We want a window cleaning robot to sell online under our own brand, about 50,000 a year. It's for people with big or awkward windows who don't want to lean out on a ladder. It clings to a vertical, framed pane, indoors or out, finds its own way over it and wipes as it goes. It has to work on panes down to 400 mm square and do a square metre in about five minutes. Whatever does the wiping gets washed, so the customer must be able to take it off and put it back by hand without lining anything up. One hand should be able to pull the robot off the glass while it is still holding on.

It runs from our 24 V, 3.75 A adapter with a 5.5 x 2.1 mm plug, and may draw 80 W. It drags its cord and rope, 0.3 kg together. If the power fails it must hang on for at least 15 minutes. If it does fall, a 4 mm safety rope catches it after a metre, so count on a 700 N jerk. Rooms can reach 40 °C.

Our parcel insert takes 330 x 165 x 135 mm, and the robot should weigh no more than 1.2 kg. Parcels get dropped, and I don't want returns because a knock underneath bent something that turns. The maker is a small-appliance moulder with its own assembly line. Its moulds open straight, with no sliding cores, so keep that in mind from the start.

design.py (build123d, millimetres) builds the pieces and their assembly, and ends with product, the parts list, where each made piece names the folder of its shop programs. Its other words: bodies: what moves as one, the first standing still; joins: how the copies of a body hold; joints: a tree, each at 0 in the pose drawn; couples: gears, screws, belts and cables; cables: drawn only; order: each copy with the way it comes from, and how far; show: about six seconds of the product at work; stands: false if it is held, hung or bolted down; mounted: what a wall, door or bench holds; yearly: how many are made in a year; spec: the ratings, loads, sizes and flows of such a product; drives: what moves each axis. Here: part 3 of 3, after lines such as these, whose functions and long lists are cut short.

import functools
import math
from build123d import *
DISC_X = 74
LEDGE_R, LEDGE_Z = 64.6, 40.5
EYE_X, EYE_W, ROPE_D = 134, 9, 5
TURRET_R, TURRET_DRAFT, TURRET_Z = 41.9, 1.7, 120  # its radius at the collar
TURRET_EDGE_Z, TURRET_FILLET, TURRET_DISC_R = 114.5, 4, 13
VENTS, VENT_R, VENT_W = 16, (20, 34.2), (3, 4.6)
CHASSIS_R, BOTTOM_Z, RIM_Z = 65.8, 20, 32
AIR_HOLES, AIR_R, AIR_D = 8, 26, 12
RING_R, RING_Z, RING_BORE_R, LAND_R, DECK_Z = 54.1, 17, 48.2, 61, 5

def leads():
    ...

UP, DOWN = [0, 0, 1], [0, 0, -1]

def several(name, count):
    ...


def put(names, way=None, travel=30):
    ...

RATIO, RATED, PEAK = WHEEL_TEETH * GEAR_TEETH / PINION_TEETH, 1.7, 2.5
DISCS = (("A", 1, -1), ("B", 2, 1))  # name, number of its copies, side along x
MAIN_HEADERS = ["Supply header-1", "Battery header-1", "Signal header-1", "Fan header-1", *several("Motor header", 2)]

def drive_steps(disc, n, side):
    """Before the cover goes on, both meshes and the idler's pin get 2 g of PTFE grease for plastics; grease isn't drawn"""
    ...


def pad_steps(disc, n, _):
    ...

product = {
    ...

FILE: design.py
    # Rails:   24 V 3.75 A from the adapter: DC socket, 5 A fuse on the switch board, supply lead, main board.
    #          14.8 V 600 mAh from the battery: battery lead with its thermistor wire, 3 A fuse, main board. The pack's own board balances its cells.
    #          The charger hangs on 24 V ahead of the rocker, and needs no controller: 0.29 A, then 16.8 V, then off. It reads the thermistor and lights the two charge lamps.
    #          The battery comes in through a diode, and the adapter through a MOSFET, which the controller holds on while the rail stands above the battery.
    #          Both pass the rocker switch through the supply lead: the motor rail, 3.1 A at most when all run. The rocker cuts every drive.
    #          3.3 V 0.15 A from a step-down converter on the motor rail: controller, sensors, lamps and buzzer. 9 V from a small regulator: the fan's gate driver.
    # Loads:   fan motor, 2.6 A and cut off at 3 A in each pulse by a shunt and a comparator: MOSFET with driver and flywheel diode, five sixths on at 24 V and fully on the battery;
    #          red and black lead through the fork and the turret's notch.
    #          drive motors A and B, 0.6 A each and limited to 0.85 A, and by the controller to 20 W together: one DRV8870 bridge with a shunt each; red and black leads, those of B through the fan housing's channel.
    # Inputs:  accelerometer, duct pressure sensor and upper infrared receiver on the main board; lower receiver and two lamps on the side board, by the white lead.
    #          There are no brakes and no encoders.
    "cables": leads(),
    "order": [
        put("Chassis-1"), put("Under window-1", UP),
        *(step for disc in DISCS for step in drive_steps(*disc)),
        {"group": "side board", "steps": [put("Side board-1"), put("Signal header-2", UP, 10)]}, put("@side board", UP), put(several("Side board screw", 2), UP),
        {"group": "cover", "steps": [put("Duct cover-1"), put("Duct gasket-1", DOWN, 15)]},
        put("@cover", UP), put(several("Cover screw", 6), UP), put(["Fan gasket-1", "Sensor gasket-1"], UP),
        {"group": "impeller", "steps": [put("Impeller-1"), put("Impeller hub-1", DOWN, 15), put("Impeller shroud-1", DOWN, 15)]},
        # The fan is built on its motor, whose shaft stands on the anvil by its rear end, so that pressing on the impeller spares the bearings
        {"group": "fan", "steps": [put(["Fan motor-1", "Fan rotor-1"]), put("Fan housing-1", DOWN, 40), put("Air guide-1", DOWN), put(several("Fan motor screw", 2), DOWN), put("@impeller", DOWN)]},
        put("@fan", UP), put(several("Fan housing screw", 4), UP),
        {"group": "main board", "steps": [put("Main board-1"), put(MAIN_HEADERS, UP, 15)]}, put("@main board", UP), put(several("Main board screw", 4), UP),
        put("Battery tape-1", UP), put("Battery-1", UP), put("Battery cushion-1", UP),
        put(["Battery plug-1", "Fan plug-1", *several("Signal plug", 2), *several("Motor plug", 2)], UP, 20),
        {"put": ["Supply plug-1"], "path": [[8.5, 0, 0], [0, 0, 20]]},
        {"group": "switch board", "steps": [put("Switch board-1"), put("Supply header-2", UP, 10)]},
        # The shell lies beside the chassis when the supply lead is plugged into it
        {"group": "shell", "steps": [
            put("Shell-1"), put(["Lamp guide-1", "Receiver window-1"], DOWN, 40), put("Turret-1", DOWN, 95), put(several("Turret screw", 4), DOWN, 40),
            put(["Rocker switch-1", "DC socket-1"], UP), put("Socket nut-1", DOWN, 40), put("@switch board", DOWN), put(several("Switch board screw", 2), DOWN),
            {"put": ["Supply plug-2"], "path": [[-8.5, 0, 0], [0, 0, -40]]}]},
        put("@shell", UP, 90), put(several("Case screw", 6), DOWN, 40),
        put(["Lamp strip-1", "Rating label-1"], DOWN, 10), put(["Indicator panel-1", "Warning label-1", "Turret disc-1"], UP, 10),
        *(step for disc in DISCS for step in pad_steps(*disc)),
    ],
    "show": [
        {"light": True, "move": {"fan": 1440}, "seconds": 0.8},
        {"move": {"fan": 3600, "disc A": 20, "disc B": 155}, "seconds": 1},
        {"move": {"fan": 7200, "disc A": -20, "disc B": -155}, "seconds": 2},
        {"move": {"fan": 10800, "disc A": 20, "disc B": 155}, "seconds": 2},
        {"move": {"fan": 12960, "disc A": 0, "disc B": 0}, "seconds": 1},
    ],
    # Nothing is bolted down: at work it hangs on the pane by the suction of both pads, and switched off it rests on them
    "stands": False,
    "mounted": ["Cloth-1"],
    "spec": {
        "size": [295, 148, 120], "grams": 1080, "volts": 24, "watts": 80,
        "flows": [{"of": "air", "bar": 0.046, "in": [side * (DISC_X + AIR_R), 0, DECK_Z], "out": [VENT_R[1] - 2, 0, TURRET_EDGE_Z - 2], "bore": 3} for _, _, side in DISCS],
        "loads": [
            *({"joint": f"disc {disc}", "newton_metres": PEAK} for disc, _, _ in DISCS),
            # The rope catches a fall of one metre with 700 N, and pulls at both mouths of its tube. The pads are then off the glass, and the robot's own inertia takes the jerk
            *({"on": copy, "newtons": 350, "way": [1, 0, 0], "at": [EYE_X + ROPE_D / 2, 0, z]} for copy, z in (("Shell-1", LEDGE_Z - 1), ("Chassis-1", BOTTOM_Z + 1))),
            {"on": "Turret-1", "newtons": 130, "way": UP, "at": [0, 0, TURRET_Z]},  # a hand pulls it off the glass against the suction of both pads
        ],
    },
}
